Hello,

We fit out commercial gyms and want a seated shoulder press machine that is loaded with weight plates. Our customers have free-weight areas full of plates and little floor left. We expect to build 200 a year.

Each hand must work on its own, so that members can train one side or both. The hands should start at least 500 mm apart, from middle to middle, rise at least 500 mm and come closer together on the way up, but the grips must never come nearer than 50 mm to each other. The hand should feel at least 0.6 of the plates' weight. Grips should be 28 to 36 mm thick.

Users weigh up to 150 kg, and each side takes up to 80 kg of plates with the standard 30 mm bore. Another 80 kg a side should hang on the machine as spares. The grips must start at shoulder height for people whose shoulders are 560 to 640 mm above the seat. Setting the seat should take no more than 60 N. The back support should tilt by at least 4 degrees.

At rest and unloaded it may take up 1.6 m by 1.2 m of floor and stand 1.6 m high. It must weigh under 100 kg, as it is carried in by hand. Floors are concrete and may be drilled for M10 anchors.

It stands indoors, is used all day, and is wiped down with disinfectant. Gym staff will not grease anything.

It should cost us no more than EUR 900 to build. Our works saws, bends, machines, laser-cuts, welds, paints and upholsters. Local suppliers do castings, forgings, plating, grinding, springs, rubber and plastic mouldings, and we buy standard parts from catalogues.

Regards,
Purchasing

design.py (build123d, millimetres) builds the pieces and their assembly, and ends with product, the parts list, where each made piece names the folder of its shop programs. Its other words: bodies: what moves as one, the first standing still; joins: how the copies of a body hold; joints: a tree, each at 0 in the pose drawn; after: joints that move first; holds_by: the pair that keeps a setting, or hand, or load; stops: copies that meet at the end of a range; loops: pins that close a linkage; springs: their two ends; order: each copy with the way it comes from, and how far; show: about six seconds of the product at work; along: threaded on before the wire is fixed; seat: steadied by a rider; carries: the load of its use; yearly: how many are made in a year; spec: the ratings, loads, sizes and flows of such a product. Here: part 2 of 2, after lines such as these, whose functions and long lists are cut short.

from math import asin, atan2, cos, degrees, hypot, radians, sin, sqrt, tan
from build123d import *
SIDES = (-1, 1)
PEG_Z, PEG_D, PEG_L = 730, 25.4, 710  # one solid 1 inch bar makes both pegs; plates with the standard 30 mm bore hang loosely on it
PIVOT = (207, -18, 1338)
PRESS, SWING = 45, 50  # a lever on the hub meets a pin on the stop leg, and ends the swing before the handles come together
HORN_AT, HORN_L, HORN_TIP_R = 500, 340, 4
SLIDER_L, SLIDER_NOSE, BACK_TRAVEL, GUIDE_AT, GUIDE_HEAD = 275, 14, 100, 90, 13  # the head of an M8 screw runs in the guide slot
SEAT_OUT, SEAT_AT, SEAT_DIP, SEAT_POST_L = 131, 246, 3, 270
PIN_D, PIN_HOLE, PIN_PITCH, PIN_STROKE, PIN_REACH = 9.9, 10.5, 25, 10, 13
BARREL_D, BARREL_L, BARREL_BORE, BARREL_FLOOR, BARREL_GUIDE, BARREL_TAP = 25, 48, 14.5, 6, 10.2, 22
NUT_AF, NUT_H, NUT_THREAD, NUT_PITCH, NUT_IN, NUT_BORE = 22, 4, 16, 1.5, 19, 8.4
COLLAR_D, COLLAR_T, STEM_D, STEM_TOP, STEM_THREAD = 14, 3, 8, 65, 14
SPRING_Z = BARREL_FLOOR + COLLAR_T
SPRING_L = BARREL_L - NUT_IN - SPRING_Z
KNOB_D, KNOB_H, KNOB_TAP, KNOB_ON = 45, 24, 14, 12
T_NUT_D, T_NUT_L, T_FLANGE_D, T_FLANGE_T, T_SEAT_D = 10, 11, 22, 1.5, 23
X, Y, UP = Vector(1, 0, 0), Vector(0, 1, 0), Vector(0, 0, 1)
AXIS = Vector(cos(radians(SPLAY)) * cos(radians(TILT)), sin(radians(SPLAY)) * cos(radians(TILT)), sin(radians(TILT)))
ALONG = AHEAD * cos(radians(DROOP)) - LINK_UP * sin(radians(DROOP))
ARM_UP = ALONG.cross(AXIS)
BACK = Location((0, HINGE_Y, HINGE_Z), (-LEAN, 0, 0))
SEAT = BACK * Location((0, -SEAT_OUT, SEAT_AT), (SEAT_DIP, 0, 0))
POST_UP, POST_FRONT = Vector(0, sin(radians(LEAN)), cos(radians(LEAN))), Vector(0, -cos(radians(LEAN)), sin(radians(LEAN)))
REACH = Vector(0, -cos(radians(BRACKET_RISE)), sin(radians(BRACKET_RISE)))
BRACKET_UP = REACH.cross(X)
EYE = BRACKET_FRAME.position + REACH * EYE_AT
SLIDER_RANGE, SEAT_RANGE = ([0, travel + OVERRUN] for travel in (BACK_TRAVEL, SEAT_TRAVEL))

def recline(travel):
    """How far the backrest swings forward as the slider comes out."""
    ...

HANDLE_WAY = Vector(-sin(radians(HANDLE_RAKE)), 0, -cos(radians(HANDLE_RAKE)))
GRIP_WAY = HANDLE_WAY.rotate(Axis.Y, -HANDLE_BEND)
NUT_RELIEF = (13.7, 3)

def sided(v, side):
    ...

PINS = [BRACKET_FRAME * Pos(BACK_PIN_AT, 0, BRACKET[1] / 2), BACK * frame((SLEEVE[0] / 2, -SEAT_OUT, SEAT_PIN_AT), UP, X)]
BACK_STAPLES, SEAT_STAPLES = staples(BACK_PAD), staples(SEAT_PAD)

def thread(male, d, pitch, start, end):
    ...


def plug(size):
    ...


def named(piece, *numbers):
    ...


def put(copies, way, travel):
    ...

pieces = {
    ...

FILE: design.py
    "End washer": {"bought": "heavy washer DIN 7349, 10.5 x 25 x 4", "material": "mild steel S235", "finish": "blackened steel"},
    "Seat stop pin": {"bought": "slotted spring pin ISO 8752, 8 x 50", "material": "spring steel", "finish": "blackened steel"},
    "Staple": {"bought": "staple 12.8 x 12, type 80", "material": "mild steel S235", "finish": "zinc steel"},
    "Bolt cap": {"bought": "domed cap for M12 hexagon heads", "material": "LDPE", "finish": "black plastic"},

    "T-nut": {"bought": "pronged T-nut M8 x 11", "material": "mild steel S235", "finish": "zinc steel", **thread(False, 8, 1.25, -T_NUT_L, T_FLANGE_T)},
    "Knob": {"bought": "mushroom knob 45, M8", "material": "bakelite", "finish": "#e0301a plastic", **thread(False, STEM_D, 1.25, 0, KNOB_TAP)},
    "Peg plug": plug("12 round, head 25.4"), "Handle plug": plug("31.75 round"), "Post plug": plug("80 x 40"), "Seat post plug": plug("38.1 x 38.1"),
}
pieces["Barrel"].update(thread(False, NUT_THREAD, NUT_PITCH, BARREL_L - BARREL_TAP, BARREL_L))
pieces["Barrel nut"].update(thread(True, NUT_THREAD, NUT_PITCH, -NUT_IN, -NUT_RELIEF[1]))
pieces["Pull pin"].update(thread(True, STEM_D, 1.25, STEM_TOP - STEM_THREAD, STEM_TOP))


SCREW_NUMBERS = {"Back": range(1, 5), "Seat": range(5, 9)}
STAPLE_NUMBERS = {"Back": range(1, len(BACK_STAPLES) + 1), "Seat": range(len(BACK_STAPLES) + 1, len(BACK_STAPLES + SEAT_STAPLES) + 1)}


def pad_joins(pad):
    return [[f"{pad} {a}-1", f"{pad} {b}-1", how] for a, b, how in (("foam", "board", "glue"), ("face", "border", "sew"), ("skirt", "border", "sew"), ("skirt", "board", "glue"))]


def pad_steps(pad, normal):
    # The cover is sewn first, closed at the border's ends, and pulled on whole; here its three panels go on one by one
    return {"group": f"{pad} pad", "steps": [
        {"put": [f"{pad} board-1"]}, put(", ".join(named("T-nut", *SCREW_NUMBERS[pad])), normal, 30), put(f"{pad} foam-1", normal, 30),
        put(f"{pad} face-1", normal, 30), put(f"{pad} skirt-1", -normal, 30), put(f"{pad} border-1", normal, 60), put(", ".join(named("Staple", *STAPLE_NUMBERS[pad])), -normal, 20)]}


def pin_steps(n, way):
    return [put(f"{piece}-{n}", way, 90) for piece in ("Pull pin", "Pin spring", "Barrel nut", "Knob")]


def fork_steps(n, side):
    up = sided(ARM_UP, side)
    return [put(f"Fork plate-{n}", UP, 30), put(f"Stop leg-{n}", UP, 30), put(f"Stop plate-{n}", up, 30), put(f"Limit pin-{n}", -sided(AXIS, side), 30),
            put(f"Inner link-{n}", UP, 30), put(f"Outer link-{n}", UP, 30)]


def arm_steps(n, side):
    out, along, up = (sided(v, side) for v in (AXIS, ALONG, ARM_UP))
    inner, outer, rake = 2 * n - 1, 2 * n, out * HANDLE_WAY.Z + along * HANDLE_WAY.X
    return [
        put(f"Bumper-{n}", up, 30),
        {"group": f"arm {n}", "steps": [
            {"put": [f"Arm-{n}"]}, put(f"Hub-{n}", out, 100), put(f"Limit lever-{n}", -out, 30), put(f"Stop plate-{n + 2}", -up, 20), put(f"Horn boss-{n}", out, 50),
            put(f"Handle-{n}", rake, 70), put(f"Handle cover-{n}", -rake, 20),
            put(f"Pivot bush-{inner}", -out, 30), put(f"Pivot bush-{outer}", out, 30), put(f"Axle-{n}", out, 110),
            put(f"Arm cap-{inner}", -along, 30), put(f"Arm cap-{outer}", along, 30), put(f"Handle plug-{n}", out * GRIP_WAY.Z + along * GRIP_WAY.X, 30)]},
        # The links are welded round a dummy axle that is 0.4 longer, and 100 N m on the bolts draws them in; they are drawn tight
        put(f"@arm {n}", up, 150),
        *[put(f"{piece}-{k}", way, 45) for k, way in ((inner, -out), (outer, out)) for piece in ("Axle washer", "Axle bolt", "Bolt cap")],
        put(f"Horn-{n}", out, 60), put(f"End washer-{n}", -out, 20), put(f"Arm screw-{n}", -out, 30), put(f"Horn buffer-{n}", out, HORN_L)]


def arm_body(n):
    return [f"{piece}-{n}" for piece in ("Arm", "Hub", "Limit lever", "Horn boss", "Horn", "Horn buffer", "End washer", "Arm screw", "Handle", "Handle cover", "Handle plug")] + [
        f"Stop plate-{n + 2}", *named("Arm cap", 2 * n - 1, 2 * n), *named("Pivot bush", 2 * n - 1, 2 * n)]


def pad_body(pad):
    return [f"{pad} {layer}-1" for layer in ("board", "foam", "face", "border", "skirt")] + [
        *named("T-nut", *SCREW_NUMBERS[pad]), *named("Pad screw", *SCREW_NUMBERS[pad]), *named("Staple", *STAPLE_NUMBERS[pad])]


SEAT_UP = (SEAT * Pos(0, 0, 1)).position - SEAT.position
NUMBERS = list(zip((1, 2), SIDES))
ARM_JOINTS = ("left arm", "right arm")
PIN_JOINTS = (("back pin", "frame", BRACKET_UP), ("seat pin", "backrest", X))

WELDS = [("Spine-1", "Rear foot-1"), ("Spine-1", "Front foot-1"), ("Column-1", "Rear foot-1"), ("Brace-1", "Column-1"), ("Brace-1", "Spine-1"), ("Peg sleeve-1", "Column-1"),
         ("Head plate-1", "Column-1"), ("Cross tube-1", "Column-1"), ("Bracket-1", "Column-1"), ("Gusset-1", "Column-1"), ("Gusset-1", "Bracket-1"), ("Barrel-1", "Bracket-1"),
         ("Hinge bush-1", "Back post-1"), ("Tie-1", "Back post-1"), ("Seat sleeve-1", "Tie-1"), ("Barrel-2", "Seat sleeve-1"),
         ("Seat plate-1", "Seat post-1"), ("Seat rib-1", "Seat post-1"), ("Seat rib-1", "Seat plate-1"), ("Seat grip-1", "Seat plate-1"), ("Stop plate-3", "Arm-1"), ("Stop plate-4", "Arm-2"),
         *[(f"{a}-{n}", f"{b}-1") for n in (1, 2) for a, b in (("Fork plate", "Cross tube"), ("Hinge lug", "Front foot"), ("Pad tab", "Back post"), ("Ear", "Back post"))],
         *[(f"{a}-{n}", f"{b}-{n}") for n in (1, 2) for a, b in (("Inner link", "Fork plate"), ("Outer link", "Fork plate"), ("Stop leg", "Fork plate"), ("Stop plate", "Stop leg"),
                                                                ("Limit pin", "Stop leg"), ("Limit pin", "Stop plate"), ("Limit lever", "Hub"),
                                                                ("Hub", "Arm"), ("Horn boss", "Arm"), ("Handle", "Arm"), ("Handle cover", "Handle"))]]  # MIG
PRESSED = [("Post plug-1", "Back post-1"), ("Seat post plug-1", "Seat post-1"), ("Seat stop pin-1", "Seat post-1"),
           *[(f"{a}-{n}", f"{b}-1") for n in (1, 2) for a, b in (("Cross cap", "Cross tube"), ("Shoe", "Rear foot"), ("Peg plug", "Peg"), ("Peg buffer", "Peg"))],
           *[(f"{a}-{n}", f"{b}-{n}") for n in (1, 2) for a, b in (("Horn buffer", "Horn"), ("Handle plug", "Handle"))],
           *[(f"{a}-{n}", f"{b}-{(n + 1) // 2}") for n in range(1, 5) for a, b in (("Arm cap", "Arm"), ("Pivot bush", "Hub"))], *[(f"Bolt cap-{n}", f"Axle bolt-{n}") for n in range(1, 5)],
           *[(shoe, "Front foot-1") for shoe in named("Shoe", 3, 4)],
           *[(copy, f"{pad} board-1") for pad in SCREW_NUMBERS for copy in named("T-nut", *SCREW_NUMBERS[pad])]]

product = {
    "name": "Plate-loaded shoulder press", "yearly": 200, "pieces": pieces,
    "bodies": {
        "frame": ["Rear foot-1"], "left arm": arm_body(1), "right arm": arm_body(2),
        "backrest": ["Back post-1", "Hinge bush-1", "Post plug-1", "Tie-1", "Seat sleeve-1", "Barrel-2", "Barrel nut-2", "Pin spring-2",
                     *named("Pad tab", 1, 2), *named("Ear", 1, 2), *named("Liner", 1, 2), *pad_body("Back")],
        "slider": ["Slider-1", "Guide screw-1", "Slider bolt-1", "Lock nut-2", *named("Washer", 3, 4)],
        "seat": ["Seat post-1", "Seat post plug-1", "Seat plate-1", "Seat rib-1", "Seat grip-1", "Seat stop pin-1", *pad_body("Seat")],
        "back pin": ["Pull pin-1", "Knob-1"], "seat pin": ["Pull pin-2", "Knob-2"]},
    # Screws without a lock nut, barrel nuts and knobs go in with threadlocker, which is not listed
    "joins": [*[[*two, "weld"] for two in WELDS], *[[*two, "press"] for two in PRESSED], *pad_joins("Back"), *pad_joins("Seat"),
              ["Slider liner-1", "Bracket-1", "snap"], *[[bush, "Seat sleeve-1", "snap"] for bush in named("Liner", 1, 2)],
              *[[tread, "Front foot-1", "glue"] for tread in named("Tread plate", 1, 2)], *[[f"Bumper-{n}", f"Stop plate-{n}", "glue"] for n in (1, 2)]],
    "joints": [
        *[{"name": name, "type": "hinge", "on": "frame", "moves": name, "at": sided(Vector(PIVOT), side), "axis": sided(AXIS, side) * -side, "range": [0, SWING],
           "holds_by": "hand"} for name, side in zip(ARM_JOINTS, SIDES)],
        {"name": "recline", "type": "hinge", "on": "frame", "moves": "backrest", "at": BACK.position, "axis": X, "range": [recline(travel) for travel in SLIDER_RANGE],
         "after": {"back pin": PIN_STROKE}, "holds_by": ["Pull pin-1", "Slider-1"]},
        {"name": "slider", "type": "slide", "on": "frame", "moves": "slider", "at": EYE, "axis": REACH, "range": SLIDER_RANGE, "after": {"back pin": PIN_STROKE}},
        {"name": "seat", "type": "slide", "on": "backrest", "moves": "seat", "at": SEAT.position, "axis": POST_UP, "range": SEAT_RANGE,
         "after": {"seat pin": PIN_STROKE}, "holds_by": ["Pull pin-2", "Seat post-1"]},
        *[{"name": name, "type": "slide", "on": on, "moves": name, "at": place.position, "axis": way, "range": [0, PIN_STROKE]} for (name, on, way), place in zip(PIN_JOINTS, PINS)]],
    "loops": [{"between": ["backrest", "slider"], "type": "slot", "at": EYE, "axis": X, "along": POST_UP}],
    "stops": [
        *[{"joint": name, "at": at, "between": two} for n, name in enumerate(ARM_JOINTS, 1)
          for at, two in ((0, [f"Stop plate-{n + 2}", f"Bumper-{n}"]), (SWING, [f"Limit lever-{n}", f"Limit pin-{n}"]))],
        *[{"joint": "slider", "at": at, "between": ["Guide screw-1", "Bracket-1"]} for at in SLIDER_RANGE],
        *[{"joint": "seat", "at": at, "between": two} for at, two in zip(SEAT_RANGE, (["Seat rib-1", "Seat sleeve-1"], ["Seat stop pin-1", "Liner-1"]))],
        *[{"joint": name, "at": at, "between": [f"Pull pin-{n}", f"{stop}-{n}"]} for n, (name, _, _) in enumerate(PIN_JOINTS, 1) for at, stop in ((0, "Barrel"), (PIN_STROKE, "Barrel nut"))]],
    "springs": [{"copy": f"Pin spring-{n}", "from": [on, place.position + way * (SPRING_Z + SPRING_L)], "to": [name, place.position + way * SPRING_Z]}
                for n, (name, on, way), place in zip((1, 2), PIN_JOINTS, PINS)],
    "order": [
        {"put": ["Rear foot-1"]}, put("Spine-1", -Y, 40), put("Front foot-1", -Y, 40), put("Hinge lug-1, Hinge lug-2", UP, 30), put("Column-1", UP, 70),
        put("Brace-1", UP - Y, 50), put("Peg sleeve-1", X, 160), put("Bracket-1", REACH, 30), put("Gusset-1", -Y - UP, 30), put("Barrel-1", BRACKET_UP, 30),
        put("Head plate-1", UP, 30), put("Cross tube-1", UP, 30), *[step for n, side in NUMBERS for step in fork_steps(n, side)], put("Peg-1", X, PEG_L),
        *[step for n, side in NUMBERS for step in (
            put(f"Shoe-{n}, Shoe-{n + 2}", X * side, 70), put(f"Cross cap-{n}", X * side, 30), put(f"Tread plate-{n}", UP, 20),
            put(f"Set screw-{n}", Y, 20), put(f"Peg buffer-{n}", X * side, PEG_L / 2), put(f"Peg plug-{n}", X * side, 20))],
        put("Slider liner-1", REACH, 80), put("Slider-1", REACH, SLIDER_L), put("Guide screw-1", X, 30), *pin_steps(1, BRACKET_UP),
        {"group": "backrest", "steps": [
            {"put": ["Back post-1"]}, put("Hinge bush-1", X, 100), put("Pad tab-1, Pad tab-2", POST_FRONT, 20), put("Ear-1, Ear-2", -POST_FRONT, 20),
            put("Tie-1", POST_FRONT, 20), put("Seat sleeve-1", POST_FRONT, 20), put("Barrel-2", X, 20),
            put("Liner-1", -POST_UP, 40), put("Liner-2", POST_UP, 40), put("Post plug-1", POST_UP, 20)]},
        put("@backrest", -Y, 120),
        *[step for bolt, n in (("Hinge bolt-1", 1), ("Slider bolt-1", 2)) for step in (
            put(f"Washer-{2 * n - 1}", -X, 20), put(bolt, -X, 130), put(f"Washer-{2 * n}", X, 30), put(f"Lock nut-{n}", X, 30))],
        {"group": "seat carrier", "steps": [
            {"put": ["Seat plate-1"]}, put("Seat post-1", -POST_UP, 20), put("Seat rib-1", POST_FRONT - POST_UP, 20), put("Seat grip-1", -SEAT_UP, 30), put("Seat post plug-1", -POST_UP, 20)]},
        put("@seat carrier", POST_UP, SEAT_POST_L), put("Seat stop pin-1", X, 60), *pin_steps(2, X),
        *[step for pad, normal in (("Back", POST_FRONT), ("Seat", SEAT_UP)) for step in (
            pad_steps(pad, normal), put(f"@{pad} pad", normal, 30), put(", ".join(named("Pad screw", *SCREW_NUMBERS[pad])), -normal, 30))],
        *[step for n, side in NUMBERS for step in arm_steps(n, side)]],
    "show": [
        {"move": {"seat pin": PIN_STROKE}, "seconds": 0.3}, {"move": {"seat": 3 * PIN_PITCH}, "seconds": 0.7}, {"move": {"seat pin": 0}, "seconds": 0.3},
        {"move": {"left arm": PRESS, "right arm": PRESS}, "seconds": 1.3}, {"move": {"left arm": 0, "right arm": 0}, "seconds": 1.3},
        {"move": {"left arm": PRESS}, "seconds": 1}, {"move": {"left arm": 0, "right arm": PRESS}, "seconds": 1}, {"move": {"right arm": 0}, "seconds": 1}],
    # The horns' rating holds with the feet bolted down; standing free with nobody seated, one arm may carry 55 kg more than the other
    "carries": [{"on": ["Seat face-1"], "newtons": 1500}, *[{"on": [horn], "newtons": 800} for horn in named("Horn", 1, 2)], {"on": ["Peg-1"], "newtons": 1600}],
    "spec": {"size": [1385, 1050, 1395], "grams": 85000,
             "loads": [{"on": "Back face-1", "newtons": 800, "way": -POST_FRONT}, {"joint": "right arm", "newtons": 600},
                       {"on": "Peg-1", "newtons": 800, "way": -UP, "at": [PEG_L / 2 - 20, 0, PEG_Z]},
                       {"on": "Seat face-1", "newtons": 2600, "way": -UP}]},  # the user, and what both hands press
}
